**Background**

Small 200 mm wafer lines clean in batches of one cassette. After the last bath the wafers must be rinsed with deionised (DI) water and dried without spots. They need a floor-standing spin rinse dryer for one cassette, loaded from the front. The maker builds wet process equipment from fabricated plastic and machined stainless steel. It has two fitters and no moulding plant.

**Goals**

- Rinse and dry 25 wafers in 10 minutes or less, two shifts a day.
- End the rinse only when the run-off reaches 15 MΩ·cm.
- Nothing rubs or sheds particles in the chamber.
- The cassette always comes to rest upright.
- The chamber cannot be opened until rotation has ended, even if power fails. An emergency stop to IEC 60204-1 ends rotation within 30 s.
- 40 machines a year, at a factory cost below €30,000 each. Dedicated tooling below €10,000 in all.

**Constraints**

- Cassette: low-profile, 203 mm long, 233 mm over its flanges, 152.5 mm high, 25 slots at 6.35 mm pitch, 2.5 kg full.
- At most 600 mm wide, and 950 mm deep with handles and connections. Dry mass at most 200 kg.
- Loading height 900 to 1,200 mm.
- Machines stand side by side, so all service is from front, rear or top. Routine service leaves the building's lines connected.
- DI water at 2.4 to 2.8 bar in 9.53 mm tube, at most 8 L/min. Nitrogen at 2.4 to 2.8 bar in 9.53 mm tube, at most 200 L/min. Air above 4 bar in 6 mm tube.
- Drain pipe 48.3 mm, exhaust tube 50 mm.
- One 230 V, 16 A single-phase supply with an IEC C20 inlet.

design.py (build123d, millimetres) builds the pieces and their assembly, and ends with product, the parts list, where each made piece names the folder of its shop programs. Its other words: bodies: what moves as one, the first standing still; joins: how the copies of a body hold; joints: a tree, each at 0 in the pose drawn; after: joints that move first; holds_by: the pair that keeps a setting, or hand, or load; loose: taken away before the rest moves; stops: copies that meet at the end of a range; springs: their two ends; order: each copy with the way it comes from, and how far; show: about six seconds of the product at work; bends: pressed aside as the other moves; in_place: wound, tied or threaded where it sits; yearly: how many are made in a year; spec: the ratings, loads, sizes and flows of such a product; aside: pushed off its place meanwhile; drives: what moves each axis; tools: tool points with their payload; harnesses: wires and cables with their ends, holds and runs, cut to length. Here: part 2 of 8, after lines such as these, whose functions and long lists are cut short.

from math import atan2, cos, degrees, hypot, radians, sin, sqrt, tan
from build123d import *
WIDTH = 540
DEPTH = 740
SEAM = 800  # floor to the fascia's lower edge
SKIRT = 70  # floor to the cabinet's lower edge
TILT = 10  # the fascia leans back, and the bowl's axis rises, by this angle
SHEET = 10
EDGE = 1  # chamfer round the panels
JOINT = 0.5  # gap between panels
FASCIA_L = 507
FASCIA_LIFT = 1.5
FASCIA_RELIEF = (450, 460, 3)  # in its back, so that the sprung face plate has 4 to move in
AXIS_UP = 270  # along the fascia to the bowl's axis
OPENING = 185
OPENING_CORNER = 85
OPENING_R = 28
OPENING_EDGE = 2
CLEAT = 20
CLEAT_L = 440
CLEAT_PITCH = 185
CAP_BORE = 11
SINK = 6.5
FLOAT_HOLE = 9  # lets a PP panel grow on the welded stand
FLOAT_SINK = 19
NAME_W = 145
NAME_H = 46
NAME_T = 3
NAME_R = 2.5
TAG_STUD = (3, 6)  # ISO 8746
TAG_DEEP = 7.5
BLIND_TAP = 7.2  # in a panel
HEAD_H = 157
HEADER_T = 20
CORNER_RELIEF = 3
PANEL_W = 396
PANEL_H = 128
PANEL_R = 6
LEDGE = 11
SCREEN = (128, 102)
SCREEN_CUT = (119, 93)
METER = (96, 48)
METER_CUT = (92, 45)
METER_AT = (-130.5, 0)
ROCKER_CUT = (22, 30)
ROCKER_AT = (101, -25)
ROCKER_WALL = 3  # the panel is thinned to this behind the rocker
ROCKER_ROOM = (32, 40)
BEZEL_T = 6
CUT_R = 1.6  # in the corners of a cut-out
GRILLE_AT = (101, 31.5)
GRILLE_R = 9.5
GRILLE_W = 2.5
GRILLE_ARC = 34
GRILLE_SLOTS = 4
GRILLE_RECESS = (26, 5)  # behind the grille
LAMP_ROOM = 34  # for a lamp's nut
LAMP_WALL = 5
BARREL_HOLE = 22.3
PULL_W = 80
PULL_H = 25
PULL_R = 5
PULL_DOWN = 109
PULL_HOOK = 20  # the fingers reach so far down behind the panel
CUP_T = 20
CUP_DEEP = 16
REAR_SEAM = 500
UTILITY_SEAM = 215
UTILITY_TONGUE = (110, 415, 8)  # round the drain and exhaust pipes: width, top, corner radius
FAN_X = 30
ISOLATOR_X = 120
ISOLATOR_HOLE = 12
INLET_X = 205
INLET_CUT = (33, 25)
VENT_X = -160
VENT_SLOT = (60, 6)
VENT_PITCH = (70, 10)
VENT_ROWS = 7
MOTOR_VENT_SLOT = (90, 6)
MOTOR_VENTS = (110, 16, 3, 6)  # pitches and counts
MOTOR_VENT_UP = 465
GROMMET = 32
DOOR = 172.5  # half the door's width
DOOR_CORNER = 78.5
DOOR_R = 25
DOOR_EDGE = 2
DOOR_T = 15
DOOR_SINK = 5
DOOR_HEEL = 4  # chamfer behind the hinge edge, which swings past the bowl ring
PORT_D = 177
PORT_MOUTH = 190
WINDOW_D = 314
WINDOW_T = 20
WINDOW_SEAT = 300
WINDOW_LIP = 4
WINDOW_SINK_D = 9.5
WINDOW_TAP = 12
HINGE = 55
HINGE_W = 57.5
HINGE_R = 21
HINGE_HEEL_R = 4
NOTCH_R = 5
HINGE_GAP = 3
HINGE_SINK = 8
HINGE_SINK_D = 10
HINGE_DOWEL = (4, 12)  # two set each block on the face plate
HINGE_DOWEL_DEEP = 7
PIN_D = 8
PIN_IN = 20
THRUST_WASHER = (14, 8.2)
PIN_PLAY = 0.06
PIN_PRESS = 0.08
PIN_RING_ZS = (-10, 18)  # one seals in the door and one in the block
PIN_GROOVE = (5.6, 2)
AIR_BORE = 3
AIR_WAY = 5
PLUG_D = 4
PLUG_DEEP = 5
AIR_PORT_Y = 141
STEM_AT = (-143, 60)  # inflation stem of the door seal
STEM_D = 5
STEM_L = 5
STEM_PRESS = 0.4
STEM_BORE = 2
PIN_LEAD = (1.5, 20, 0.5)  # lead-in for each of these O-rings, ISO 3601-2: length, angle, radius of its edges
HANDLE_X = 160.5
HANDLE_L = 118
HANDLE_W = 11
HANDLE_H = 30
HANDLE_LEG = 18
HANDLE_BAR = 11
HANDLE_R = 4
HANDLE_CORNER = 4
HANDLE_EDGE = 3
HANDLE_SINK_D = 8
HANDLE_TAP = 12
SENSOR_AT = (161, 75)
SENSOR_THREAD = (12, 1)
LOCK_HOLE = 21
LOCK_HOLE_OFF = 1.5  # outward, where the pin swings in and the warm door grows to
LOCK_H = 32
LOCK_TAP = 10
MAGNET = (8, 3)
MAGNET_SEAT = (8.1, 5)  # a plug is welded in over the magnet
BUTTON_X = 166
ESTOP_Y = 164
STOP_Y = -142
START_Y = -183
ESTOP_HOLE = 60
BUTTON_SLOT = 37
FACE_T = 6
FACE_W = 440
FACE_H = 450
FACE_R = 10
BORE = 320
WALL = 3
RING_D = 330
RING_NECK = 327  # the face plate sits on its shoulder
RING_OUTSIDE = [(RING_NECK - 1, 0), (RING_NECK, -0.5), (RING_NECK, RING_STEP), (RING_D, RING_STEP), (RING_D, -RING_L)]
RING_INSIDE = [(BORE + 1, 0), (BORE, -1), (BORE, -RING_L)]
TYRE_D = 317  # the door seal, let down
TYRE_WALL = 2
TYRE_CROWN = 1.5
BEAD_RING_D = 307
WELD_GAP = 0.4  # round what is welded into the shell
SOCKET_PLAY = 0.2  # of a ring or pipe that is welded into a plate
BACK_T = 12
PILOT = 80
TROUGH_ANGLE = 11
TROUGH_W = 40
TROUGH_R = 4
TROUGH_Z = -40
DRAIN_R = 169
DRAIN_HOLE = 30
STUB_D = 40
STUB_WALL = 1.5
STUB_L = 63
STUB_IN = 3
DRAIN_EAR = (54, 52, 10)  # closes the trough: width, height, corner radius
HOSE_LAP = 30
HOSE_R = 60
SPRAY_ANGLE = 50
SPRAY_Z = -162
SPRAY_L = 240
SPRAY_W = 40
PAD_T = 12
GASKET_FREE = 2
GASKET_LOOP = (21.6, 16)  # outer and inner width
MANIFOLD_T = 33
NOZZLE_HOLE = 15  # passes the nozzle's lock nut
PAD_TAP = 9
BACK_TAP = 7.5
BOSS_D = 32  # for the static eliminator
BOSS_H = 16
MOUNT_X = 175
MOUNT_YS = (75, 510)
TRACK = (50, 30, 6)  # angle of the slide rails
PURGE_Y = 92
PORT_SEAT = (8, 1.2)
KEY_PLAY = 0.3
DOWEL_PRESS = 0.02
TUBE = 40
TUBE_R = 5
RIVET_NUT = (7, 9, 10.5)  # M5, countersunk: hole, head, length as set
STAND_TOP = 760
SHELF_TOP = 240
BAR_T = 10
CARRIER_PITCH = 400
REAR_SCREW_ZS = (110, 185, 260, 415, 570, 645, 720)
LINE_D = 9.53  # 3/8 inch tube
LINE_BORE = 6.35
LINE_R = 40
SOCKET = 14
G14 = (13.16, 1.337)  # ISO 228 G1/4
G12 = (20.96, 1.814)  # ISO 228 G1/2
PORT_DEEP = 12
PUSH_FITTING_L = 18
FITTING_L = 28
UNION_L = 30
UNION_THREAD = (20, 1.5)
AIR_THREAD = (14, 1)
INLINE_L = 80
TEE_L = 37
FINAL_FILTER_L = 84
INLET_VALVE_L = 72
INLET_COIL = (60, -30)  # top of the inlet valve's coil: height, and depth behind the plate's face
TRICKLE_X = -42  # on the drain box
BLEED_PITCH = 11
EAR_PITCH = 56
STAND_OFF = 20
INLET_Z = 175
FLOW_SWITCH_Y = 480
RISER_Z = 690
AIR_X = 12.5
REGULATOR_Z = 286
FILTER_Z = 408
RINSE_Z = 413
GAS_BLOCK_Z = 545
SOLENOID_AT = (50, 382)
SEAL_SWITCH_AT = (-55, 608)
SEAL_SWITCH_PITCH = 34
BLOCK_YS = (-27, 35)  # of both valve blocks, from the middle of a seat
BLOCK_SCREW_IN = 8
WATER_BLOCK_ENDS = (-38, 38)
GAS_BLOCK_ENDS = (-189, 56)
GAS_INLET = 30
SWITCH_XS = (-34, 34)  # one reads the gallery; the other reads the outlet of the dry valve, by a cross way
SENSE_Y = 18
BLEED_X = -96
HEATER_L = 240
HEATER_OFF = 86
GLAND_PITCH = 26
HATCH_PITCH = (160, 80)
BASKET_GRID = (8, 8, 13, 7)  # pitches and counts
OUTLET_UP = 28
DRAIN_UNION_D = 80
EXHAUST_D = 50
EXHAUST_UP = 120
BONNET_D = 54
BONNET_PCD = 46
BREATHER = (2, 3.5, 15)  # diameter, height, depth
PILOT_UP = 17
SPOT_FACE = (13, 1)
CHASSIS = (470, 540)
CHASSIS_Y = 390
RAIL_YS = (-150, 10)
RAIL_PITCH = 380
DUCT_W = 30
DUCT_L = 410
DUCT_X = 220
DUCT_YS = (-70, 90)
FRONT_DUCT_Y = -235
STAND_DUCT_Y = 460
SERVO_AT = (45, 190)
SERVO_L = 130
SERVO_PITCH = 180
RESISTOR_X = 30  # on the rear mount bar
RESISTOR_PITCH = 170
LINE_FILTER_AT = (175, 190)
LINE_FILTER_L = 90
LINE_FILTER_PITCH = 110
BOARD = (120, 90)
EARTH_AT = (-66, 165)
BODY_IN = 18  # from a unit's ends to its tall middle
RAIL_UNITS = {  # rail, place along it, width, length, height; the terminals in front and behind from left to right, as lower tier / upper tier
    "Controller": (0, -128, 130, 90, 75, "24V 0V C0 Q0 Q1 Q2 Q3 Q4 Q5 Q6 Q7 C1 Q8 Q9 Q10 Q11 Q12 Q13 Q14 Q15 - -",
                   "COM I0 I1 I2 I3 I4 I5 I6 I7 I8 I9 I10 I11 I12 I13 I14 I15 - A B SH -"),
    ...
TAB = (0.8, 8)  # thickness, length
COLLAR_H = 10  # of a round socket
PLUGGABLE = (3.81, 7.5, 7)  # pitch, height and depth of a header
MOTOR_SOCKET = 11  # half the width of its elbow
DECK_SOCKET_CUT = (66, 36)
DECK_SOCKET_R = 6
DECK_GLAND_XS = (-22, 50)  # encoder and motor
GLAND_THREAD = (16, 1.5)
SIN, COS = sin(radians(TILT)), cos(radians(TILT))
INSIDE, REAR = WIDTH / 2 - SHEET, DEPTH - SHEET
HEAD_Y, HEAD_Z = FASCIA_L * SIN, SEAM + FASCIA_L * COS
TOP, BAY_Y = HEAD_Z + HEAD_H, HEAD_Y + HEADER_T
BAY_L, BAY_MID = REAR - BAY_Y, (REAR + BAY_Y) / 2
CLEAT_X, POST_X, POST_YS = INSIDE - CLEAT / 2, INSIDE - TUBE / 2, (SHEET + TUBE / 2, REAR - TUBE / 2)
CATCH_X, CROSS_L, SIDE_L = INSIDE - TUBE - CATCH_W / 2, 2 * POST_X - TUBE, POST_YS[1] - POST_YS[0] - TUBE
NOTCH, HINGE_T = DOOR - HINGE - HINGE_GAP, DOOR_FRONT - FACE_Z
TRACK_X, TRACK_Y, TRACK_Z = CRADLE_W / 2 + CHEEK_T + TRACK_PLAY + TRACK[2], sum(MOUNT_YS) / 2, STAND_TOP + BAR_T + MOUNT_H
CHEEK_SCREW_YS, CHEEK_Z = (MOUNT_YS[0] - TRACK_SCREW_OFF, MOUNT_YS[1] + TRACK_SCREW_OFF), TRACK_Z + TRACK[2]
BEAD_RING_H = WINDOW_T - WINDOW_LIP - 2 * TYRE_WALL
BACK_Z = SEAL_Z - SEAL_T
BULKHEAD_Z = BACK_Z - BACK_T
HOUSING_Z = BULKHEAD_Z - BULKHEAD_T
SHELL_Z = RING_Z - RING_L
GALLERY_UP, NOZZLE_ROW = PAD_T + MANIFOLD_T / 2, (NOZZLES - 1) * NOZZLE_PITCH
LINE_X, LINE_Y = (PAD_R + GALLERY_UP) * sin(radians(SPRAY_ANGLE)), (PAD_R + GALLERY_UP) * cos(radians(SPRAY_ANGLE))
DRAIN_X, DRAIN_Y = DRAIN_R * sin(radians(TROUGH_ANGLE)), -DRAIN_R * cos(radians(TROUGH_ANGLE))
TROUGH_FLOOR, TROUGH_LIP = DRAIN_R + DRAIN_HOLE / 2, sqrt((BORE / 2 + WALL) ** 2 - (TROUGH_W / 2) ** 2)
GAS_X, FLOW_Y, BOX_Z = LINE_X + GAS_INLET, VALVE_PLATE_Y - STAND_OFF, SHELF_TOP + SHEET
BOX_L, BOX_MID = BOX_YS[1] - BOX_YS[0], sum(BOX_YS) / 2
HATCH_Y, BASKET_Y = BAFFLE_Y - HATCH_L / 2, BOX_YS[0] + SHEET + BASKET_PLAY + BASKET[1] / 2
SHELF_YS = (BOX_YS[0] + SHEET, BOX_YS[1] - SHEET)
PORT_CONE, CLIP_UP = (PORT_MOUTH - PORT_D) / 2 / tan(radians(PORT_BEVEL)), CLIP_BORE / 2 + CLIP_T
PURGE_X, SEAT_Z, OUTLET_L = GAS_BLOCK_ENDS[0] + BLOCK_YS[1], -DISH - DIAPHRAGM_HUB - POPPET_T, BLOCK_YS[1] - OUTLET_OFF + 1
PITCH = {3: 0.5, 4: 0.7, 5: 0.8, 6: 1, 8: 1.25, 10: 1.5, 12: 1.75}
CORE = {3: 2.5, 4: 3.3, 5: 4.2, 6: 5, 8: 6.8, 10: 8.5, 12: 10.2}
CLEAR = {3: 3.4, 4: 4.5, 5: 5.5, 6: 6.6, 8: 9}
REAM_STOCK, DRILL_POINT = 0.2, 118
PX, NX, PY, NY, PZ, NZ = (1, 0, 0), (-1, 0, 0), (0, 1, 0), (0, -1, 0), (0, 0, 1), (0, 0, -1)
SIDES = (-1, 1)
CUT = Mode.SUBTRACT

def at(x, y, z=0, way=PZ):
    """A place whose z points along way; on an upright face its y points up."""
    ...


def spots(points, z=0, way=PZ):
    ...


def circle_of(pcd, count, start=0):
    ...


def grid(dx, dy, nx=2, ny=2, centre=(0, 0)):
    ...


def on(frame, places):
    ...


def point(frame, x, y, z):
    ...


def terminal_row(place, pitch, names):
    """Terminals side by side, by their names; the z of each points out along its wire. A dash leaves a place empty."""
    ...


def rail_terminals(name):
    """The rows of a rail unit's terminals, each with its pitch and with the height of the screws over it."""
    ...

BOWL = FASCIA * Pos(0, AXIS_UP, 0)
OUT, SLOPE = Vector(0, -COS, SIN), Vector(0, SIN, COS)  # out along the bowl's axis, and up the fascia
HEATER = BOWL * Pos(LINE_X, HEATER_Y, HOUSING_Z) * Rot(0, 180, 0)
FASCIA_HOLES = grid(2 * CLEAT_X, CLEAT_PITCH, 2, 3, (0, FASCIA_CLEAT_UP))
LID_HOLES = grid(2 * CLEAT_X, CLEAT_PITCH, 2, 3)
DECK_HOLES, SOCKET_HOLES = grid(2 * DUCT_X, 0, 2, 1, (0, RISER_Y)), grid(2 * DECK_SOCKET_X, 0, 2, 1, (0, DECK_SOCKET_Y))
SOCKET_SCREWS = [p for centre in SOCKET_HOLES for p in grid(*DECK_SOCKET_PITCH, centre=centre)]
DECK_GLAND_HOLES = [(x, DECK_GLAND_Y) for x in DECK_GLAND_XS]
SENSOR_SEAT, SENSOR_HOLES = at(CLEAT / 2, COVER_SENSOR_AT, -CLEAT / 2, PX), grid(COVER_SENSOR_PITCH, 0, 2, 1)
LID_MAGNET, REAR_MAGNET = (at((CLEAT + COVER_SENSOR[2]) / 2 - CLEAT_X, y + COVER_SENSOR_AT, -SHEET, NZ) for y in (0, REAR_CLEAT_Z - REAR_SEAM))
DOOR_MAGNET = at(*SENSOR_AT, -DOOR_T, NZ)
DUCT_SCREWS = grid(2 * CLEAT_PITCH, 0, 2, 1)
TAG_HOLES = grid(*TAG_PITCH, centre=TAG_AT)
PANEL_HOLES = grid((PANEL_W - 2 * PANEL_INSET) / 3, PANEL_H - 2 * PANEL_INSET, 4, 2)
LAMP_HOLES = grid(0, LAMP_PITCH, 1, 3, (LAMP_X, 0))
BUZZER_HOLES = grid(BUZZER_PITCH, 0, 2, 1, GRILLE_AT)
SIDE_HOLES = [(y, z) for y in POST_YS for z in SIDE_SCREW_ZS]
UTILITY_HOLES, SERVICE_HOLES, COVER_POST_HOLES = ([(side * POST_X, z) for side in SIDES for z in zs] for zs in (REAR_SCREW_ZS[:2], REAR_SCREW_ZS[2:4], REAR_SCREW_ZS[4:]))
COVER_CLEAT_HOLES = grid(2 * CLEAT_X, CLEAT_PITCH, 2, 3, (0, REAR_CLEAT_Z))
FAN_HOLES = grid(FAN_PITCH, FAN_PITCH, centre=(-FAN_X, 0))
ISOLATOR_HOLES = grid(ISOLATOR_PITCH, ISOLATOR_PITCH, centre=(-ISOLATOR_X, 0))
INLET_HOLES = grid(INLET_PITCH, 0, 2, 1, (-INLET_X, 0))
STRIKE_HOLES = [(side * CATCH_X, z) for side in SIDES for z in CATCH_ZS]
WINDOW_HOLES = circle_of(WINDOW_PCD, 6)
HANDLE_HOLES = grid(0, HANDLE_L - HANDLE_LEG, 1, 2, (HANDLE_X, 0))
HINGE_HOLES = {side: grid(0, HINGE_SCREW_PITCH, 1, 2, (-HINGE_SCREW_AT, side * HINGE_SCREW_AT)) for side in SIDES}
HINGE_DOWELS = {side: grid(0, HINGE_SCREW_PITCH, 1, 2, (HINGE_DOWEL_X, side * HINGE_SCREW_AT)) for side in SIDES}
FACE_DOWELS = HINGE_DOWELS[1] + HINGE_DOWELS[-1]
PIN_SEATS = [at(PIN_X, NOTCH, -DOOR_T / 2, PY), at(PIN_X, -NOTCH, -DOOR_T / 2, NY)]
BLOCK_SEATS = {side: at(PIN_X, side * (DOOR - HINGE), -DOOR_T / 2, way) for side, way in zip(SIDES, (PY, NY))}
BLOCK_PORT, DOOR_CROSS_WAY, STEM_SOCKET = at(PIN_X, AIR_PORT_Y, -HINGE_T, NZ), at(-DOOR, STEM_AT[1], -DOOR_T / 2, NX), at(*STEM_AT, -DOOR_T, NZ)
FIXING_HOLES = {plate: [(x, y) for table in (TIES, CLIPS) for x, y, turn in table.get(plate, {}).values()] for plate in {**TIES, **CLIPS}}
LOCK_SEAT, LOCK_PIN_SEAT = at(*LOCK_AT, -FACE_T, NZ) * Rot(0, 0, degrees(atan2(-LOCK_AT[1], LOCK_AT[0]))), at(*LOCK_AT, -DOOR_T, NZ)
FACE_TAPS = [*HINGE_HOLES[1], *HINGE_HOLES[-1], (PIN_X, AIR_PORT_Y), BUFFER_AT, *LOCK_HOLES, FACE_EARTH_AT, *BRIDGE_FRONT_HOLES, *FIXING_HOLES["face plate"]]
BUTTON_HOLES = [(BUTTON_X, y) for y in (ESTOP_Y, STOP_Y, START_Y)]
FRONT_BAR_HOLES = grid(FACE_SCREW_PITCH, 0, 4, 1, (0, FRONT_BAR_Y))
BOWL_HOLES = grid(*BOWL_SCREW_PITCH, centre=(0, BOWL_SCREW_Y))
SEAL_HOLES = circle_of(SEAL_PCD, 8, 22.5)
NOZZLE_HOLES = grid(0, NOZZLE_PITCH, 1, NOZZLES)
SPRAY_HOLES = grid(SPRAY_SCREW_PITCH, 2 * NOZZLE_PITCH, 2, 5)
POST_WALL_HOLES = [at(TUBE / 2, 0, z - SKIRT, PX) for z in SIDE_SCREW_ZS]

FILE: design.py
POST_COVER_HOLES = [at(0, TUBE / 2, z - SKIRT, PY) for z in REAR_SCREW_ZS]
POST_TIE_HOLES = [at(-TUBE / 2, 0, z - SKIRT, NX) for _, z in FIXING_HOLES["rear post"]]
REAR_POST_HOLES = POST_WALL_HOLES + POST_COVER_HOLES + POST_TIE_HOLES
CARRIER_HOLES = [at(0, TUBE / 2, (CROSS_L + side * CARRIER_PITCH) / 2, PY) for side in SIDES]
DUCT_RAIL_HOLES = [at(-TUBE / 2, 0, STAND_DUCT_Y + y - POST_YS[0] - TUBE / 2, NX) for y, _ in DUCT_SCREWS]
RAIL_VENT = at(0, -TUBE / 2, TUBE, NY)
MOUNT_HOLES, STAND_EARTH = spots(grid(2 * MOUNT_X, 0, 2, 1), BAR_T), at(-MOUNT_X / 2, 0, BAR_T)
TRACK_SINKS, TRACK_TAPS = ([at(y - TRACK_Y, TRACK_X - MOUNT_X, TRACK[2]) for y in ys] for ys in (MOUNT_YS, CHEEK_SCREW_YS))
RESISTOR_HOLES = grid(RESISTOR_PITCH, 0, 2, 1)
MOUNT_BAR_TAPS = [STAND_EARTH, *on(Pos(RESISTOR_X, 0), spots(RESISTOR_HOLES, BAR_T))]
TRAY_HOLES = grid(CARRIER_PITCH, POST_YS[1] - POST_YS[0])
SHELF_HOLES = grid(CARRIER_PITCH, SHELF_YS[1] - SHELF_YS[0])
HATCH_HOLES, BASKET_HOLES = grid(*HATCH_PITCH), grid(*BASKET_GRID)
BOX_TOP_TAPS = on(Pos(0, HATCH_Y - BOX_MID), spots(HATCH_HOLES, SHEET))
FLOW_SWITCH_HOLES = grid(EAR_PITCH, 0, 2, 1, (-LINE_X, FLOW_SWITCH_Y - BOX_MID))
VALVE_PLATE_HOLES = [(side * CARRIER_PITCH / 2, z - TUBE / 2) for side in SIDES for z in (SHELF_TOP, STAND_TOP)]
EAR_HOLES = [p for centre in ((-LINE_X, REGULATOR_Z), (GAS_X, REGULATOR_Z), (GAS_X, FILTER_Z), (AIR_X, REGULATOR_Z)) for p in grid(EAR_PITCH, 0, 2, 1, centre)]
EAR_HOLES += grid(2 * EAR_PITCH, 0, 2, 1, SOLENOID_AT) + grid(SEAL_SWITCH_PITCH, 0, 2, 1, SEAL_SWITCH_AT)
WATER_BLOCK_HOLES, GAS_BLOCK_HOLES = ([(x - i * BLOCK_SCREW_IN, y - j * BLOCK_SCREW_IN) for i, x in zip(SIDES, ends) for j, y in zip(SIDES, BLOCK_YS)]
                                      for ends in (WATER_BLOCK_ENDS, GAS_BLOCK_ENDS))
BLOCK_HOLES = [(x - LINE_X, RINSE_Z + y) for x, y in WATER_BLOCK_HOLES] + [(LINE_X + x, GAS_BLOCK_Z + y) for x, y in GAS_BLOCK_HOLES]
VALVE_PLATE_TAPS = EAR_HOLES + FIXING_HOLES["valve plate"] + FIXING_HOLES["valve plate back"] + BLOCK_HOLES
WATER_SEAT = at(0, 0, STAND_OFF)  # a seat's y points to its outlet
GAS_SEATS = [at(0, 0, STAND_OFF), at(BLEED_X, 0, STAND_OFF), at(PURGE_X, 0, STAND_OFF) * Rot(0, 0, 90)]  # dry, bleed, purge
BONNET_HOLES = circle_of(BONNET_PCD, 4, 45)
PILOT_PORT, BREATHER_PORT = at(0, SPOT_FACE[1] - BONNET_D / 2, PILOT_UP, NY), at(0, -BONNET_D / 2, BREATHER[1], NY)
FLOW_PLUG = at(-27, 12, 50, NX)
HEATER_GLANDS = spots(grid(0, GLAND_PITCH, 1, 2), HEATER_OFF + 44)
MANIFOLD_PORT, IONISER_PORT = at(0, -SPRAY_L / 2, MANIFOLD_T / 2, NY), at(0, -16, 18, NY)
WATER_OUT, DRY_OUT, BLEED_OUT, PURGE_OUT = (seat * at(0, BLOCK_YS[1], -STAND_OFF, PY) for seat in (WATER_SEAT, *GAS_SEATS))
WATER_IN, GAS_IN, GALLERY_MOUTH = at(0, BLOCK_YS[0], 0, NY), at(GAS_INLET, BLOCK_YS[0], 0, NY), at(GAS_BLOCK_ENDS[1], 0, 0, PX)
SWITCH_PORTS, SENSE_WAY = [at(x, BLOCK_YS[1], 0, PY) for x in SWITCH_XS], at(GAS_BLOCK_ENDS[1], SENSE_Y, 0, PX)
TRICKLE_OUT, BLEED_OUTLETS = at(WATER_BLOCK_ENDS[0], 0, 0, NX), spots(grid(BLEED_PITCH, 0, 2, 1), PUSH_FITTING_L)
WATER_PORTS, GAS_PORTS = [WATER_IN, WATER_OUT], [GAS_IN, GALLERY_MOUTH, PURGE_OUT, DRY_OUT, BLEED_OUT, *SWITCH_PORTS]
CHASSIS_HOLES = grid(2 * DUCT_X, CHASSIS[1] - 16)
DECK_TAPS = [(x, CHASSIS_Y + y - BAY_MID) for x, y in CHASSIS_HOLES]
SOCKET_TAPS, GLAND_TAPS = ([(x, y - BAY_MID) for x, y in holes] for holes in (SOCKET_SCREWS, DECK_GLAND_HOLES))
RAIL_HOLES = [(side * RAIL_PITCH / 2, y) for side in SIDES for y in RAIL_YS]
SIDE_DUCT_ENDS = (FRONT_DUCT_Y - DUCT_W / 2, RAIL_YS[1] + DUCT_L / 2)  # of the left one, which alone reaches the front duct
SIDE_DUCT_YS, SIGNAL_DUCT_L = (sum(SIDE_DUCT_ENDS) / 2, RAIL_YS[1]), SIDE_DUCT_ENDS[1] - SIDE_DUCT_ENDS[0]
DUCT_HOLES = [(x, y) for x, _ in DUCT_SCREWS for y in (FRONT_DUCT_Y, *DUCT_YS)]
DUCT_HOLES += [(side * DUCT_X, middle + y) for y, _ in DUCT_SCREWS for side, middle in zip(SIDES, SIDE_DUCT_YS)]
CHASSIS_TAPS = [EARTH_AT, *DUCT_HOLES, *FIXING_HOLES["mounting plate"]]
UNIT_HOLES = grid(SERVO_PITCH, 100, centre=SERVO_AT) + grid(0, LINE_FILTER_PITCH, 1, 2, LINE_FILTER_AT)
BOARD_HOLES = grid(BOARD[0] - 10, BOARD[1] - 10)

# terminals and sockets of the bought units, each in its unit's own frame
DRIVE_SIGNALS = terminal_row(at(-53, -SERVO_L / 2, 28, NY), 5, "COM EN STO1 STO2 RC RDY - A B SH")
DRIVE_POWER = {**terminal_row(at(30, -SERVO_L / 2, 28, NY), 8.5, "L N PE U2 V2 W2 B1 B2 BE"),
               **terminal_row(at(DECK_GLAND_XS[1] - SERVO_AT[0], SERVO_L / 2, 55, PY), 8.5, "U V W ME")}
TERMINALS = {
    **{name: {pin: place for terminals, _, _ in rail_terminals(name) for pin, place in terminals.items()} for name in RAIL_UNITS},
    "Servo drive": {**DRIVE_SIGNALS, **DRIVE_POWER},
    "Line filter": {**terminal_row(at(0, LINE_FILTER_L / 2, 30, PY), 25, "L N"), **terminal_row(at(0, LINE_FILTER_L / 2, 18, PY), 25, "PE -"),
                    **terminal_row(at(0, -LINE_FILTER_L / 2, 25, NY), 25, "L2 N2")},
    "Isolator": terminal_row(at(-24, 0, -47, NX), 10, "1 3 - 2 4"),
    "Mains inlet": {**terminal_row(at(0, -4, -30, NZ), 13, "L N"), "PE": at(0, 6, -30, NZ)},
    "Power switch": {**terminal_row(at(0, 9, -24, NZ), 10, "1 3"), **terminal_row(at(0, 0, -24, NZ), 10, "2 4"), "X": at(0, -9, -24, NZ)},
    "Buzzer": terminal_row(at(0, 0, 16), 8, "1 2"),
}
LAMP_TERMINALS = terminal_row(at(10, 0, -41, PX), 6, "X1 X2")
CONTACT_TERMINALS = {**terminal_row(at(0, 4, -48, NZ), 8, "1 2"), **terminal_row(at(0, -4, -48, NZ), 8, "3 4")}
MOTOR_PLUG, ENCODER_PLUG = at(MOTOR_SOCKET + COLLAR_H, 56, -68, PX), at(-MOTOR_SOCKET - COLLAR_H, 56, -103, NX)
FEEDBACK_PLUG, CONTROLLER_PORT = at(-55, SERVO_L / 2, 55, PY), at(52, BODY_IN - RAIL_UNITS["Controller"][3] / 2, 60, NY)
SCREEN_PLUG, SCREEN_PORT = at(-25, -5, -32, NZ), at(35, 15, -32, NZ)
METER_PLUG, CELL_PLUG = at(33, 0, -70, NZ), at(-35, 10, -70, NZ) * Rot(0, 0, 90)
LOCK_PLUG, SHAKE_PLUG, IONISER_PLUG = at(6, 15, LOCK_H + COLLAR_H), at(0, 0, 62), at(0, -34, 35, NY)
SOLENOID_PLUG, SEAL_SWITCH_PLUG, PRESSURE_PLUG, PROBE_PLUG = at(-49, 0, 42, NX), at(0, 10, 40), at(0, 0, 65), at(0, 0, 60)
INLET_VALVE_PLUG = at(0, INLET_COIL[0] + COLLAR_H, INLET_COIL[1], PY)

# centre lines of tubes and hoses, corner to corner
HOSE_Z = BULKHEAD_Z + STUB_IN - STUB_L + HOSE_LAP
HOSE_LEG = HOSE_LAP + 5 + HOSE_R * tan(radians((90 - TILT) / 2))
HOSE_CORNER = point(BOWL, DRAIN_X, DRAIN_Y, HOSE_Z - HOSE_LEG)

DRAIN_HOSE = [HOSE_CORNER + OUT * HOSE_LEG, HOSE_CORNER, HOSE_CORNER - Vector(0, 0, HOSE_LEG)]
TRICKLE_SEAT = at(TRICKLE_X, HOSE_CORNER.Y - BOX_MID, SHEET)
SPRAY_PORT_Z = SPRAY_Z - SPRAY_L / 2 - FITTING_L + SOCKET
WATER_FEED_Y = FLOW_SWITCH_Y + INLINE_L / 2 - SOCKET
WATER_FEED_L = DEPTH - INLET_VALVE_L + SOCKET - WATER_FEED_Y
WATER_SUPPLY, GAS_SUPPLY, AIR_SUPPLY = ([Vector(x, y + SOCKET, INLET_Z), Vector(x, FLOW_Y, INLET_Z), Vector(x, FLOW_Y, REGULATOR_Z - INLINE_L / 2 + SOCKET)]
                                        for x, y in ((-LINE_X, FLOW_SWITCH_Y - INLINE_L / 2), (GAS_X, DEPTH - UNION_L), (AIR_X, DEPTH - UNION_L)))
WATER_CORNER = point(BOWL, -LINE_X, LINE_Y, SPRAY_PORT_Z - 90)
WATER_RISER = [Vector(-LINE_X, FLOW_Y, GAS_BLOCK_Z + TEE_L - SOCKET), Vector(-LINE_X, FLOW_Y, RISER_Z), Vector(-LINE_X, WATER_CORNER.Y, RISER_Z),
               WATER_CORNER, point(BOWL, -LINE_X, LINE_Y, SPRAY_PORT_Z)]
HEATER_IN, HEATER_OUT = (point(HEATER, 0, side * (HEATER_L / 2 - SOCKET), HEATER_OFF) for side in SIDES)
GAS_RISER = [Vector(LINE_X, FLOW_Y, GAS_BLOCK_Z + BLOCK_YS[1] + FITTING_L - SOCKET), Vector(LINE_X, FLOW_Y, RISER_Z),
             HEATER_IN - SLOPE * ((HEATER_IN.Z - RISER_Z) / COS), HEATER_IN]
HOT_TUBE = [HEATER_OUT, point(BOWL, LINE_X, LINE_Y, HOUSING_Z - HEATER_OFF), point(BOWL, LINE_X, LINE_Y, SPRAY_PORT_Z + FITTING_L - FINAL_FILTER_L)]


# ================================================================ features, used inside BuildPart
def block(x0, x1, y0, y1, z0, z1, mode=Mode.ADD):
    with Locations(((x0 + x1) / 2, (y0 + y1) / 2, (z0 + z1) / 2)):
        Box(abs(x1 - x0), abs(y1 - y0), abs(z1 - z0), mode=mode)


def slab(w, h, z0, z1, r=0, centre=(0, 0), mode=Mode.ADD):
    """A rectangle with corner radius r, from z0 to z1."""
    with BuildSketch(Plane((*centre, z0))) as outline:
        RectangleRounded(w, h, r) if r else Rectangle(w, h)
    extrude(outline.sketch, z1 - z0, mode=mode)


def prism(corners, z0, z1, r=0, plane=Plane.XY, mode=Mode.ADD):
    """A polygon with corner radius r, from z0 to z1 over the plane."""
    with BuildSketch(plane.offset(z0)) as outline:
        Polygon(*corners, align=None)
        if r:
            fillet(outline.vertices(), r)
    extrude(outline.sketch, z1 - z0, dir=plane.z_dir, mode=mode)


def turned(*profile, mode=Mode.ADD):
    """A profile of (diameter, z), revolved about z."""
    with BuildSketch(Plane.XZ) as half:
        Polygon(*[(d / 2, z) for d, z in profile], align=None)
    revolve(half.sketch, Axis.Z, mode=mode)


def ring(outer, inner, z0, z1, mode=Mode.ADD):
    turned((inner, z0), (outer, z0), (outer, z1), (inner, z1), mode=mode)


def hexagon(flats, z0, z1, mode=Mode.ADD):
    prism(circle_of(flats / cos(radians(30)), 6), z0, z1, mode=mode)


def spanner_flats(across, z0, z1):
    for side in SIDES:
        block(-across, across, side * across / 2, side * across, z0, z1, CUT)


def boss(places, d, height):
    with Locations(*places):
        Cylinder(d / 2, height, align=(Align.CENTER, Align.CENTER, Align.MIN))


def drill(places, d, depth):
    with Locations(*places):
        Cylinder(d / 2, depth, align=(Align.CENTER, Align.CENTER, Align.MAX), mode=CUT)


def pointed(places, d, depth):
    """Blind holes that end in the drill's point."""
    drill(places, d, depth)
    with Locations(*[place * Pos(0, 0, -depth) for place in places]):
        Cone(0, d / 2, d / 2 / tan(radians(DRILL_POINT / 2)), align=(Align.CENTER, Align.CENTER, Align.MAX), mode=CUT)


def ream(places, d, depth):
    pointed(places, d - REAM_STOCK, depth)
    drill(places, d, depth)


def tap(places, m, depth):
    """Blind tapped holes."""
    drill(places, m, depth)
    drill(places, CORE[m], depth + 1.5 * PITCH[m])


def pipe_ports(places):
    """Blind G1/4 ports."""
    drill(places, G14[0], PORT_DEEP)
    drill(places, round(G14[0] - G14[1], 1), PORT_DEEP + 1.5 * G14[1])


def ring_groove(thread, cord):
    """For the O-ring under the hexagon of a parallel pipe thread, ISO 1179."""
    ring(thread + 2.6 * cord, thread, 0, 0.8 * cord, CUT)


def ring_lead_in(place, d, length, angle, r):
    """A cone with rounded edges at the mouth of a bore, which squeezes an O-ring as it goes in."""
    mouth = d / 2 + length * tan(radians(angle))
    with BuildSketch(Plane(place * Plane.XZ.location)) as half:
        Polygon((0, r), (0, -length - r), (d / 2, -length - r), (d / 2, -length), (mouth, 0), (mouth + r, 0), (mouth + r, r), align=None)
        fillet([half.vertices().sort_by_distance(corner)[0] for corner in ((d / 2, -length), (mouth, 0))], r)
    revolve(half.sketch, place.z_axis, mode=CUT)


def counterbore(places, m, through, d, depth):
    drill(places, CLEAR[m], through)
    drill(places, d, depth)


def floating_holes(places, through=SHEET):
    drill(places, FLOAT_HOLE, through)
    drill(places, FLOAT_SINK, through - SHEET / 2)


def countersink(places, m, through):
    drill(places, CLEAR[m], through)
    with Locations(*places):
        Cone(m / 2, 1.12 * m, 0.62 * m, align=(Align.CENTER, Align.CENTER, Align.MAX), mode=CUT)


def rivet_nut_head(mode=Mode.ADD):
    hole, head, _ = RIVET_NUT
    Cone(hole / 2, head / 2, (head - hole) / 2, align=(Align.CENTER, Align.CENTER, Align.MAX), mode=mode)


def rivet_nut_seats(places, wall):
    drill(places, RIVET_NUT[0], wall)
    with Locations(*places):
        rivet_nut_head(CUT)


def keyway_reach(d, key):
    """From the axis to the back of the keyway in a hub."""
    return d / 2 + key[1] - key[3] + KEY_PLAY


def key_shape(place, key, mode=Mode.ADD):
    with BuildSketch(Plane(place)) as outline:
        SlotOverall(key[2], key[0], rotation=90)
    extrude(outline.sketch, key[1], mode=mode)


def break_edges(part, size, end=-1):
    """Chamfers all edges of the top face, or with end=0 of the bottom face."""
    chamfer(part.edges().group_by(Axis.Z)[end], size)


def tabs(terminals, width):
    """Blades for push-on receptacles, DIN 46244."""
    with Locations(*terminals.values()):
        Box(width, *TAB, align=(Align.CENTER, Align.CENTER, Align.MIN))


def round_socket(mouth, d):
    """The collar and contact carrier of an M8 or M12 socket, IEC 61076-2, or of an M17 one."""
    boss([mouth * Pos(0, 0, -COLLAR_H)], d, COLLAR_H)
    drill([mouth], d - 3, COLLAR_H - 2)
    boss([mouth * Pos(0, 0, -COLLAR_H)], d - 5, COLLAR_H - 1)


def square_socket(mouth, w, h, depth):
    with Locations(mouth):
        Box(w, h, depth, align=(Align.CENTER, Align.CENTER, Align.MAX), mode=CUT)


def header_socket(mouth, poles):
    """Takes a pluggable terminal block."""
    pitch, high, deep = PLUGGABLE
    square_socket(mouth, poles * pitch + 1, high, deep)


def door_outline(half, corner):
    return [(-half, -half), (corner, -half), (half, -corner), (half, corner), (corner, half), (-half, half)]


def square_tube(length, wall):
    slab(TUBE, TUBE, 0, length, TUBE_R)
    slab(TUBE - 2 * wall, TUBE - 2 * wall, 0, length, TUBE_R - wall, mode=CUT)


def plain_tube(outer, inner, length):
    with BuildPart() as part:
        ring(outer, inner, 0, length)
    return part.part


def bent_tube(corners, outer=LINE_D, inner=LINE_BORE, radius=LINE_R):
    """A tube along a centre line, with its origin at the first point."""
    with BuildPart() as part:
        with BuildLine() as path:
            FilletPolyline(*[p - corners[0] for p in corners], radius=radius)
        with BuildSketch(Plane((0, 0, 0), x_dir=PX, z_dir=corners[1] - corners[0])):
            Circle(outer / 2)
            Circle(inner / 2, mode=CUT)
        sweep(path=path.wire())
    return part.part


# ================================================================ cabinet; a panel's outer face is its z = 0
def make_fascia():
    with BuildPart() as part:
        block(-WIDTH / 2, WIDTH / 2, FASCIA_LIFT, FASCIA_L - JOINT / 2, -SHEET, 0)
        break_edges(part, EDGE)
        with BuildSketch():
            with Locations((0, AXIS_UP)):
                opening = Polygon(*door_outline(OPENING, OPENING_CORNER), align=None)
            fillet(opening.vertices(), OPENING_R)
            with Locations((BUTTON_X, AXIS_UP + ESTOP_Y)):
                Circle(ESTOP_HOLE / 2)
            with Locations((BUTTON_X, AXIS_UP + (STOP_Y + START_Y) / 2)):
                SlotCenterToCenter(STOP_Y - START_Y, BUTTON_SLOT, rotation=90)
        extrude(amount=-SHEET, mode=CUT)
        chamfer([e for w in part.faces().sort_by(Axis.Z)[-1].inner_wires() for e in w.edges()], OPENING_EDGE)
        counterbore(spots(FASCIA_HOLES), 5, SHEET, CAP_BORE, SINK)
        pointed(spots(TAG_HOLES), TAG_STUD[0], TAG_DEEP)
        slab(*FASCIA_RELIEF[:2], -SHEET, FASCIA_RELIEF[2] - SHEET, FACE_R, (0, AXIS_UP), CUT)
    return part.part


def make_name_plate():
    with BuildPart() as part:
        slab(NAME_W, NAME_H, 0, NAME_T, NAME_R)
    return part.part


def make_header():
    with BuildPart() as part:
        slab(WIDTH, HEAD_H, -HEADER_T, 0)
        break_edges(part, EDGE)
        slab(PANEL_W + JOINT, PANEL_H + JOINT, -SHEET, 0, PANEL_R, mode=CUT)
        slab(PANEL_W - 2 * LEDGE, PANEL_H - 2 * LEDGE, -HEADER_T, 0, PANEL_R, mode=CUT)
        drill(spots(LAMP_HOLES), LAMP_ROOM, HEADER_T)
        drill(spots(PANEL_HOLES), 5, HEADER_T)
    return part.part


def make_control_panel():
    with BuildPart() as part:
        slab(PANEL_W, PANEL_H, -SHEET, 0, PANEL_R)
        for bezel, cut, centre in ((SCREEN, SCREEN_CUT, (0, 0)), (METER, METER_CUT, METER_AT)):
            slab(bezel[0] + 2 * JOINT, bezel[1] + 2 * JOINT, -BEZEL_T, 0, CUT_R, centre, CUT)
            slab(*cut, -SHEET, 0, CUT_R, centre, CUT)
        slab(*ROCKER_CUT, -SHEET, 0, CUT_R, ROCKER_AT, CUT)
        drill(spots(LAMP_HOLES), BARREL_HOLE, SHEET)
        slab(*ROCKER_ROOM, -SHEET, -ROCKER_WALL, PANEL_R, ROCKER_AT, CUT)
        drill(spots(LAMP_HOLES, -SHEET, NZ), LAMP_ROOM, SHEET - LAMP_WALL)
        drill(spots(PANEL_HOLES), CLEAR[5], SHEET)
        with BuildSketch(Plane((*GRILLE_AT, 0))):  # the buzzer's grille
            for k in range(GRILLE_SLOTS):
                start = 360 * (k + 0.5) / GRILLE_SLOTS - GRILLE_ARC / 2
                SlotArc(Edge.make_circle(GRILLE_R, start_angle=start, end_angle=start + GRILLE_ARC), GRILLE_W)
            with Locations((0, 0), *circle_of(2 * GRILLE_R, GRILLE_SLOTS)):
                Circle(GRILLE_W / 2)
        extrude(amount=-SHEET, dir=PZ, mode=CUT)
        drill([at(*GRILLE_AT, -SHEET, NZ)], *GRILLE_RECESS)
        tap(spots(BUZZER_HOLES, -SHEET, NZ), 3, BLIND_TAP)
    return part.part


def make_lower_panel():
    with BuildPart() as part:
        block(-WIDTH / 2, WIDTH / 2, 0, SEAM - SKIRT - JOINT, -SHEET, 0)
        slab(PULL_W - 2 * EDGE, PULL_H - 2 * EDGE, -SHEET, 0, PULL_R, (0, SEAM - SKIRT - PULL_DOWN), CUT)
        break_edges(part, EDGE)
        seats = on(Pos(0, -SKIRT), spots(STRIKE_HOLES, -SHEET, NZ))
        tap(seats, 3, BLIND_TAP)
    return part.part


def make_pull_cup():
    """Closes the slot of the lower panel from behind."""
    with BuildPart() as part:
        slab(PULL_W + 2 * SHEET, PULL_H + PULL_HOOK + 2 * SHEET, -CUP_T, 0, PULL_R + SHEET)
        slab(PULL_W, PULL_H + PULL_HOOK, -CUP_DEEP, 0, PULL_R, mode=CUT)
    return part.part


def make_right_wall():
    """x runs to the rear, y up from the skirt."""
    knee = SEAM + (SHEET - SHEET / COS) / tan(radians(TILT))
    outline = [(SHEET, SKIRT), (REAR, SKIRT), (REAR, TOP), (BAY_Y, TOP), (BAY_Y, HEAD_Z), (HEAD_Y + SHEET / COS, HEAD_Z), (SHEET, knee)]
    with BuildPart() as part:
        prism([(y, z - SKIRT) for y, z in outline], -SHEET, 0)
        drill([at(BAY_Y, HEAD_Z - SKIRT)], CORNER_RELIEF, SHEET)  # clears the header's corner and is filled by its weld
        floating_holes(on(Pos(0, -SKIRT), spots(SIDE_HOLES)))
    return part.part


def make_left_wall():
    with BuildPart() as part:
        mirror(make_right_wall(), Plane.YZ)
    return part.part


def make_cleat():
    with BuildPart() as part:
        slab(CLEAT, CLEAT_L, -CLEAT, 0)
        drill(spots(grid(0, CLEAT_PITCH, 1, 3)), 5, CLEAT)
    return part.part


def make_sensor_cleat():
    with BuildPart() as part:
        add(make_cleat())
        drill(on(SENSOR_SEAT, spots(SENSOR_HOLES)), 4, CLEAT)
    return part.part


def make_deck():
    with BuildPart() as part:
        slab(2 * INSIDE, BAY_L, -SHEET, 0)
        drill(on(Pos(0, -BAY_MID), spots(DECK_HOLES)), GROMMET, SHEET)
        drill(spots(DECK_TAPS), 5, SHEET)
        for x, y in SOCKET_HOLES:
            slab(*DECK_SOCKET_CUT, -SHEET, 0, DECK_SOCKET_R, (x, y - BAY_MID), CUT)
        drill(spots(SOCKET_TAPS), 4, SHEET)
        drill(spots(GLAND_TAPS), GLAND_THREAD[0], SHEET)
    return part.part


def make_lid():
    with BuildPart() as part:
        slab(2 * (INSIDE - JOINT), BAY_L - 2 * JOINT, -SHEET, 0)
        break_edges(part, EDGE)
        counterbore(spots(LID_HOLES), 5, SHEET, CAP_BORE, SHEET / 2)
        pointed([LID_MAGNET], *MAGNET_SEAT)
    return part.part


def make_rear_wall():
    with BuildPart() as part:
        slab(WIDTH, HEAD_H, -SHEET, 0)
        break_edges(part, EDGE)
        with BuildSketch():
            with Locations(*grid(*VENT_PITCH, 1, VENT_ROWS, (-FAN_X, 0)), *grid(*VENT_PITCH, 2, VENT_ROWS, (-VENT_X, 0))):
                SlotOverall(*VENT_SLOT)
        extrude(amount=-SHEET, mode=CUT)
        drill(spots(FAN_HOLES + ISOLATOR_HOLES), CLEAR[4], SHEET)
        drill([at(-ISOLATOR_X, 0)], ISOLATOR_HOLE, SHEET)
        slab(*INLET_CUT, -SHEET, 0, CUT_R, (-INLET_X, 0), CUT)
        drill(spots(INLET_HOLES), 3, SHEET)
    return part.part


def make_rear_cover():
    with BuildPart() as part:
        block(-WIDTH / 2, WIDTH / 2, JOINT, HEAD_Z - REAR_SEAM - JOINT, -SHEET, 0)
        break_edges(part, EDGE)
        floating_holes(on(Pos(0, -REAR_SEAM), spots(COVER_POST_HOLES + COVER_CLEAT_HOLES)))
        pointed([REAR_MAGNET], *MAGNET_SEAT)
        with BuildSketch():  # air for the motor
            with Locations(*grid(*MOTOR_VENTS, (0, MOTOR_VENT_UP))):
                SlotOverall(*MOTOR_VENT_SLOT)
        extrude(amount=-SHEET, mode=CUT)
    return part.part


def rear_panel(edge, gap):
    """A panel from the height edge to the stepped seam of the utility plate, which it clears by gap."""
    wide, top, r = UTILITY_TONGUE
    seam = [(side * (wide / 2 + gap) - DRAIN_X, z + gap) for side in SIDES for z in (UTILITY_SEAM, top)[::-side]]
    corners = [(-WIDTH / 2, edge), (-WIDTH / 2, UTILITY_SEAM + gap), *seam, (WIDTH / 2, UTILITY_SEAM + gap), (WIDTH / 2, edge)]
    with BuildSketch() as outline:
        Polygon(*[(x, z - SKIRT) for x, z in corners], align=None)
        fillet(outline.vertices().filter_by(lambda v: abs(v.X) < INSIDE), r)
    extrude(outline.sketch, SHEET, dir=NZ)


def make_utility_plate():
    """Stays on the stand, with all five lines to the building."""
    with BuildPart() as part:
        rear_panel(SKIRT, 0)
        break_edges(part, EDGE)
        with Locations((0, -SKIRT)):
            floating_holes(spots(UTILITY_HOLES))
            drill([at(LINE_X, INLET_Z), at(-GAS_X, INLET_Z)], UNION_THREAD[0] + JOINT, SHEET)
            drill([at(-AIR_X, INLET_Z)], AIR_THREAD[0] + JOINT, SHEET)
            drill([at(-DRAIN_X, BOX_Z + EXHAUST_UP)], EXHAUST_D + 2, SHEET)
            drill([at(-DRAIN_X, BOX_Z + OUTLET_UP)], DRAIN_UNION_D + 2, SHEET)  # the plate goes on over the union
    return part.part


def make_service_panel():
    """Comes off without touching a line, and lays the inlets' inner joints open."""
    with BuildPart() as part:
        rear_panel(REAR_SEAM, JOINT)
        break_edges(part, EDGE)
        floating_holes(on(Pos(0, -SKIRT), spots(SERVICE_HOLES)))
    return part.part


# ================================================================ door
def make_door():
    with BuildPart() as part:
        with BuildSketch() as outline:
            Polygon(*door_outline(DOOR, DOOR_CORNER), align=None)
            fillet(outline.vertices().filter_by(lambda v: v.X > 0), DOOR_R)
            with Locations((-DOOR, -DOOR), (-DOOR, DOOR)):
                RectangleRounded(2 * (DOOR - NOTCH), 2 * (DOOR - NOTCH), NOTCH_R, mode=CUT)
        extrude(amount=-DOOR_T)
        break_edges(part, DOOR_EDGE)
        chamfer(part.edges().group_by(Axis.Z)[0].sort_by(Axis.X)[0], DOOR_HEEL)
        turned((0, 0), (PORT_MOUTH, 0), (PORT_D, -PORT_CONE), (PORT_D, -DOOR_T), (0, -DOOR_T), mode=CUT)
        counterbore(spots(WINDOW_HOLES), 4, DOOR_T, WINDOW_SINK_D, DOOR_SINK)
        counterbore(spots(HANDLE_HOLES, -DOOR_T, NZ), 4, DOOR_T, HANDLE_SINK_D, DOOR_SINK)
        drill([DOOR_MAGNET], *MAGNET_SEAT)
        tap([LOCK_PIN_SEAT], 8, LOCK_TAP)
        ream(PIN_SEATS, PIN_D, PIN_IN + 1)
        # air passes from the upper pin to the seal's stem
        ring_lead_in(PIN_SEATS[0], PIN_D, *PIN_LEAD)
        drill(PIN_SEATS[:1], AIR_WAY, NOTCH - STEM_AT[1] + 2)
        drill([DOOR_CROSS_WAY], PLUG_D, DOOR + STEM_AT[0])
        drill([STEM_SOCKET], STEM_D, 2 * STEM_D)
    return part.part


def make_passage_plug():
    return plain_tube(PLUG_D, 0, PLUG_DEEP)


def make_magnet_plug():
    return plain_tube(MAGNET[0], 0, MAGNET_SEAT[1] - MAGNET[1])


def hinge_block(side):
    """The upper (1) or lower (-1) block, with its origin on the door's centre."""
    with BuildPart() as part:
        with BuildSketch() as outline:
            with Locations((HINGE - DOOR - HINGE_W / 2, side * (DOOR - HINGE / 2))):
                Rectangle(HINGE_W, HINGE)
            fillet(outline.vertices().sort_by_distance((0, 0, 0))[-1], HINGE_R)
            fillet(outline.vertices().sort_by_distance((0, 0, 0))[0], HINGE_HEEL_R)
        extrude(amount=-HINGE_T)
        break_edges(part, DOOR_EDGE)
        counterbore(spots(HINGE_HOLES[side]), 5, HINGE_T, HINGE_SINK_D, HINGE_SINK)
        ream([BLOCK_SEATS[side]], PIN_D, PIN_IN)
        ream(spots(HINGE_DOWELS[side], -HINGE_T, NZ), HINGE_DOWEL[0], HINGE_DOWEL_DEEP)
        if side > 0:  # air for the door seal
            ring_lead_in(BLOCK_SEATS[side], PIN_D, *PIN_LEAD)
            drill([BLOCK_SEATS[side]], AIR_BORE + 1, AIR_PORT_Y - DOOR + HINGE + 2)
            drill([BLOCK_PORT], AIR_BORE, HINGE_T - DOOR_T / 2)
            drill([BLOCK_PORT], *PORT_SEAT)
    return part.part


def make_upper_hinge_block():
    return hinge_block(1)


def make_lower_hinge_block():
    return hinge_block(-1)


def pin_profile():
    """z = 0 lies on the door's edge: the pin runs in the door below it, and its knurled end is pressed into the block above."""
    run, tight, end = PIN_D - PIN_PLAY, PIN_D + PIN_PRESS, HINGE_GAP + PIN_IN
    turned((0, -PIN_IN), (run - 1, -PIN_IN), (run, 1 - PIN_IN), (run, HINGE_GAP), (tight, HINGE_GAP), (tight, end - 1), (tight - 1, end), (0, end))


def make_lower_hinge_pin():
    with BuildPart() as part:
        pin_profile()
    return part.part


def make_upper_hinge_pin():
    with BuildPart() as part:
        pin_profile()
        for z in PIN_RING_ZS:
            ring(PIN_D + 1, PIN_GROOVE[0], z - PIN_GROOVE[1] / 2, z + PIN_GROOVE[1] / 2, CUT)
        drill([at(0, 0, HINGE_GAP + PIN_IN)], AIR_BORE, HINGE_GAP + 2 * PIN_IN)
    return part.part


def make_thrust_washer():
    return plain_tube(*THRUST_WASHER, HINGE_GAP)


def make_handle():
    with BuildPart() as part:
        slab(HANDLE_W, HANDLE_L, 0, HANDLE_H, HANDLE_CORNER)
        fillet(part.edges().group_by(Axis.Z)[-1], HANDLE_EDGE)
        with BuildSketch(Plane.YZ):
            RectangleRounded(HANDLE_L - 2 * HANDLE_LEG, 2 * (HANDLE_H - HANDLE_BAR), HANDLE_R)
        extrude(amount=HANDLE_W, both=True, mode=CUT)
        tap(on(Pos(-HANDLE_X, 0), spots(HANDLE_HOLES, 0, NZ)), 4, HANDLE_TAP)
    return part.part


def make_window():
    with BuildPart() as part:
        lip = WINDOW_LIP - WINDOW_T  # the lip keeps the seal on
        turned((0, 0), (WINDOW_SEAT - 2, 0), (WINDOW_SEAT, -1), (WINDOW_SEAT, lip), (WINDOW_D, lip), (WINDOW_D, 1 - WINDOW_T), (WINDOW_D - 2, -WINDOW_T), (0, -WINDOW_T))
        tap(spots(WINDOW_HOLES), 4, WINDOW_TAP)
    return part.part


def make_door_seal():
    """A tyre in the groove between door and window, drawn let down. At 2 bar its crown bulges onto the bowl ring."""
    back, hollow = WINDOW_LIP - WINDOW_T, TYRE_D - 2 * TYRE_CROWN
    with BuildPart() as part:
        turned((WINDOW_SEAT, 0), (TYRE_D, 0), (TYRE_D, back + TYRE_WALL), (TYRE_D - 2 * TYRE_WALL, back), (WINDOW_SEAT, back), (WINDOW_SEAT, back + TYRE_WALL),
               (hollow - 2, back + TYRE_WALL), (hollow, back + TYRE_WALL + 1), (hollow, -TYRE_WALL), (WINDOW_SEAT, -TYRE_WALL))
        boss([at(*STEM_AT)], STEM_D + STEM_PRESS, STEM_L)
        drill([at(*STEM_AT, STEM_L)], STEM_BORE, STEM_L + TYRE_WALL + 1)
    return part.part


def make_bead_ring():
    """Vulcanised between the tyre's beads, it closes the seal into a tube that holds its air without a clamp."""
    return plain_tube(BEAD_RING_D, WINDOW_SEAT, BEAD_RING_H)

# ================================================================ bowl; a plate's front face is its z = 0
def make_face_plate():
    with BuildPart() as part:
        slab(FACE_W, FACE_H, -FACE_T, 0, FACE_R)
        drill([at(0, 0)], RING_NECK + SOCKET_PLAY, FACE_T)
        drill([LOCK_SEAT * at(LOCK_HOLE_OFF, 0)], LOCK_HOLE, FACE_T)
        drill(spots(FACE_DOWELS), HINGE_DOWEL[0] - DOWEL_PRESS, FACE_T)
        drill(spots(BUTTON_HOLES), BARREL_HOLE, FACE_T)
        drill(spots(FACE_TAPS), 5, FACE_T)
        drill([at(*SENSOR_AT)], SENSOR_THREAD[0], FACE_T)
        countersink(spots(FRONT_BAR_HOLES), 6, FACE_T)
    return part.part


def make_bowl_ring():
    with BuildPart() as part:
        turned(*RING_OUTSIDE, *reversed(RING_INSIDE))
    return part.part


def make_bowl_shell():
    length = SHELL_Z - BACK_Z
    with BuildPart() as part:
        ring(BORE + 2 * WALL, BORE, -length, 0)
        with Locations(Rot(0, 0, TROUGH_ANGLE)):  # the seam lies in the middle of this slot
            block(-TROUGH_W / 2, TROUGH_W / 2, -BORE, 0, -length, TROUGH_Z - SHELL_Z, CUT)
        with Locations(*[Rot(0, 0, side * SPRAY_ANGLE) * Pos(0, BORE / 2, SPRAY_Z - SHELL_Z) for side in SIDES]):
            Box(SPRAY_W + WELD_GAP, 20, SPRAY_L + WELD_GAP, mode=CUT)
        drill([at(0, BORE / 2 + WALL, SPRAY_Z - SHELL_Z, PY)], BOSS_D + WELD_GAP, 2 * WALL)
    return part.part


def make_ioniser_boss():
    with BuildPart() as part:
        ring(BOSS_D, G12[0], 0, BOSS_H)
    return part.part


def make_bowl_back():
    with BuildPart() as part:
        with BuildSketch():
            Circle(RING_D / 2)
            with Locations(Rot(0, 0, TROUGH_ANGLE) * Pos(0, -DRAIN_R)):
                RectangleRounded(*DRAIN_EAR)
        extrude(amount=-BACK_T)
        drill([at(0, 0)], PILOT, BACK_T)
        drill([at(DRAIN_X, DRAIN_Y)], DRAIN_HOLE, BACK_T)
        drill([at(DRAIN_X, DRAIN_Y, -BACK_T, NZ)], STUB_D + SOCKET_PLAY, STUB_IN)
        tap(spots(SEAL_HOLES), 5, BACK_TAP)
        tap(spots(BOWL_HOLES, -BACK_T, NZ), 6, BACK_TAP)
        drill([at(0, PURGE_Y)], AIR_BORE, BACK_T)
        tap([at(0, PURGE_Y, -BACK_T, NZ)], 5, BACK_T / 2)
    return part.part


def make_trough():
    with BuildPart() as part:
        with BuildSketch():
            RectangleRounded(TROUGH_W + 2 * WALL, 2 * (TROUGH_FLOOR - TROUGH_LIP + WALL), TROUGH_R + WALL)
            RectangleRounded(TROUGH_W, 2 * (TROUGH_FLOOR - TROUGH_LIP), TROUGH_R, mode=CUT)
            split(bisect_by=Plane.XZ)
        extrude(amount=BACK_Z - TROUGH_Z, dir=PZ)
    return part.part


def make_trough_end():
    with BuildPart() as part:
        with BuildSketch():
            RectangleRounded(TROUGH_W + 2 * WALL, 2 * (TROUGH_FLOOR - TROUGH_LIP + WALL), TROUGH_R + WALL)
            with Locations((0, TROUGH_LIP)):
                Circle(BORE / 2 + WALL, mode=CUT)
        extrude(amount=WALL)
    return part.part


def make_drain_stub():
    return plain_tube(STUB_D, STUB_D - 2 * STUB_WALL, STUB_L)


def make_spray_pad():
    with BuildPart() as part:
        slab(SPRAY_W, SPRAY_L, 0, PAD_T)
        drill(spots(NOZZLE_HOLES, PAD_T), NOZZLE_HOLE, PAD_T)
        tap(spots(SPRAY_HOLES, PAD_T), 4, PAD_TAP)
    return part.part


def make_manifold_gasket():
    with BuildPart() as part:
        with BuildSketch():
            SlotCenterToCenter(NOZZLE_ROW, GASKET_LOOP[0], rotation=90)
            SlotCenterToCenter(NOZZLE_ROW, GASKET_LOOP[1], rotation=90, mode=CUT)
        extrude(amount=GASKET_FREE)
    return part.part
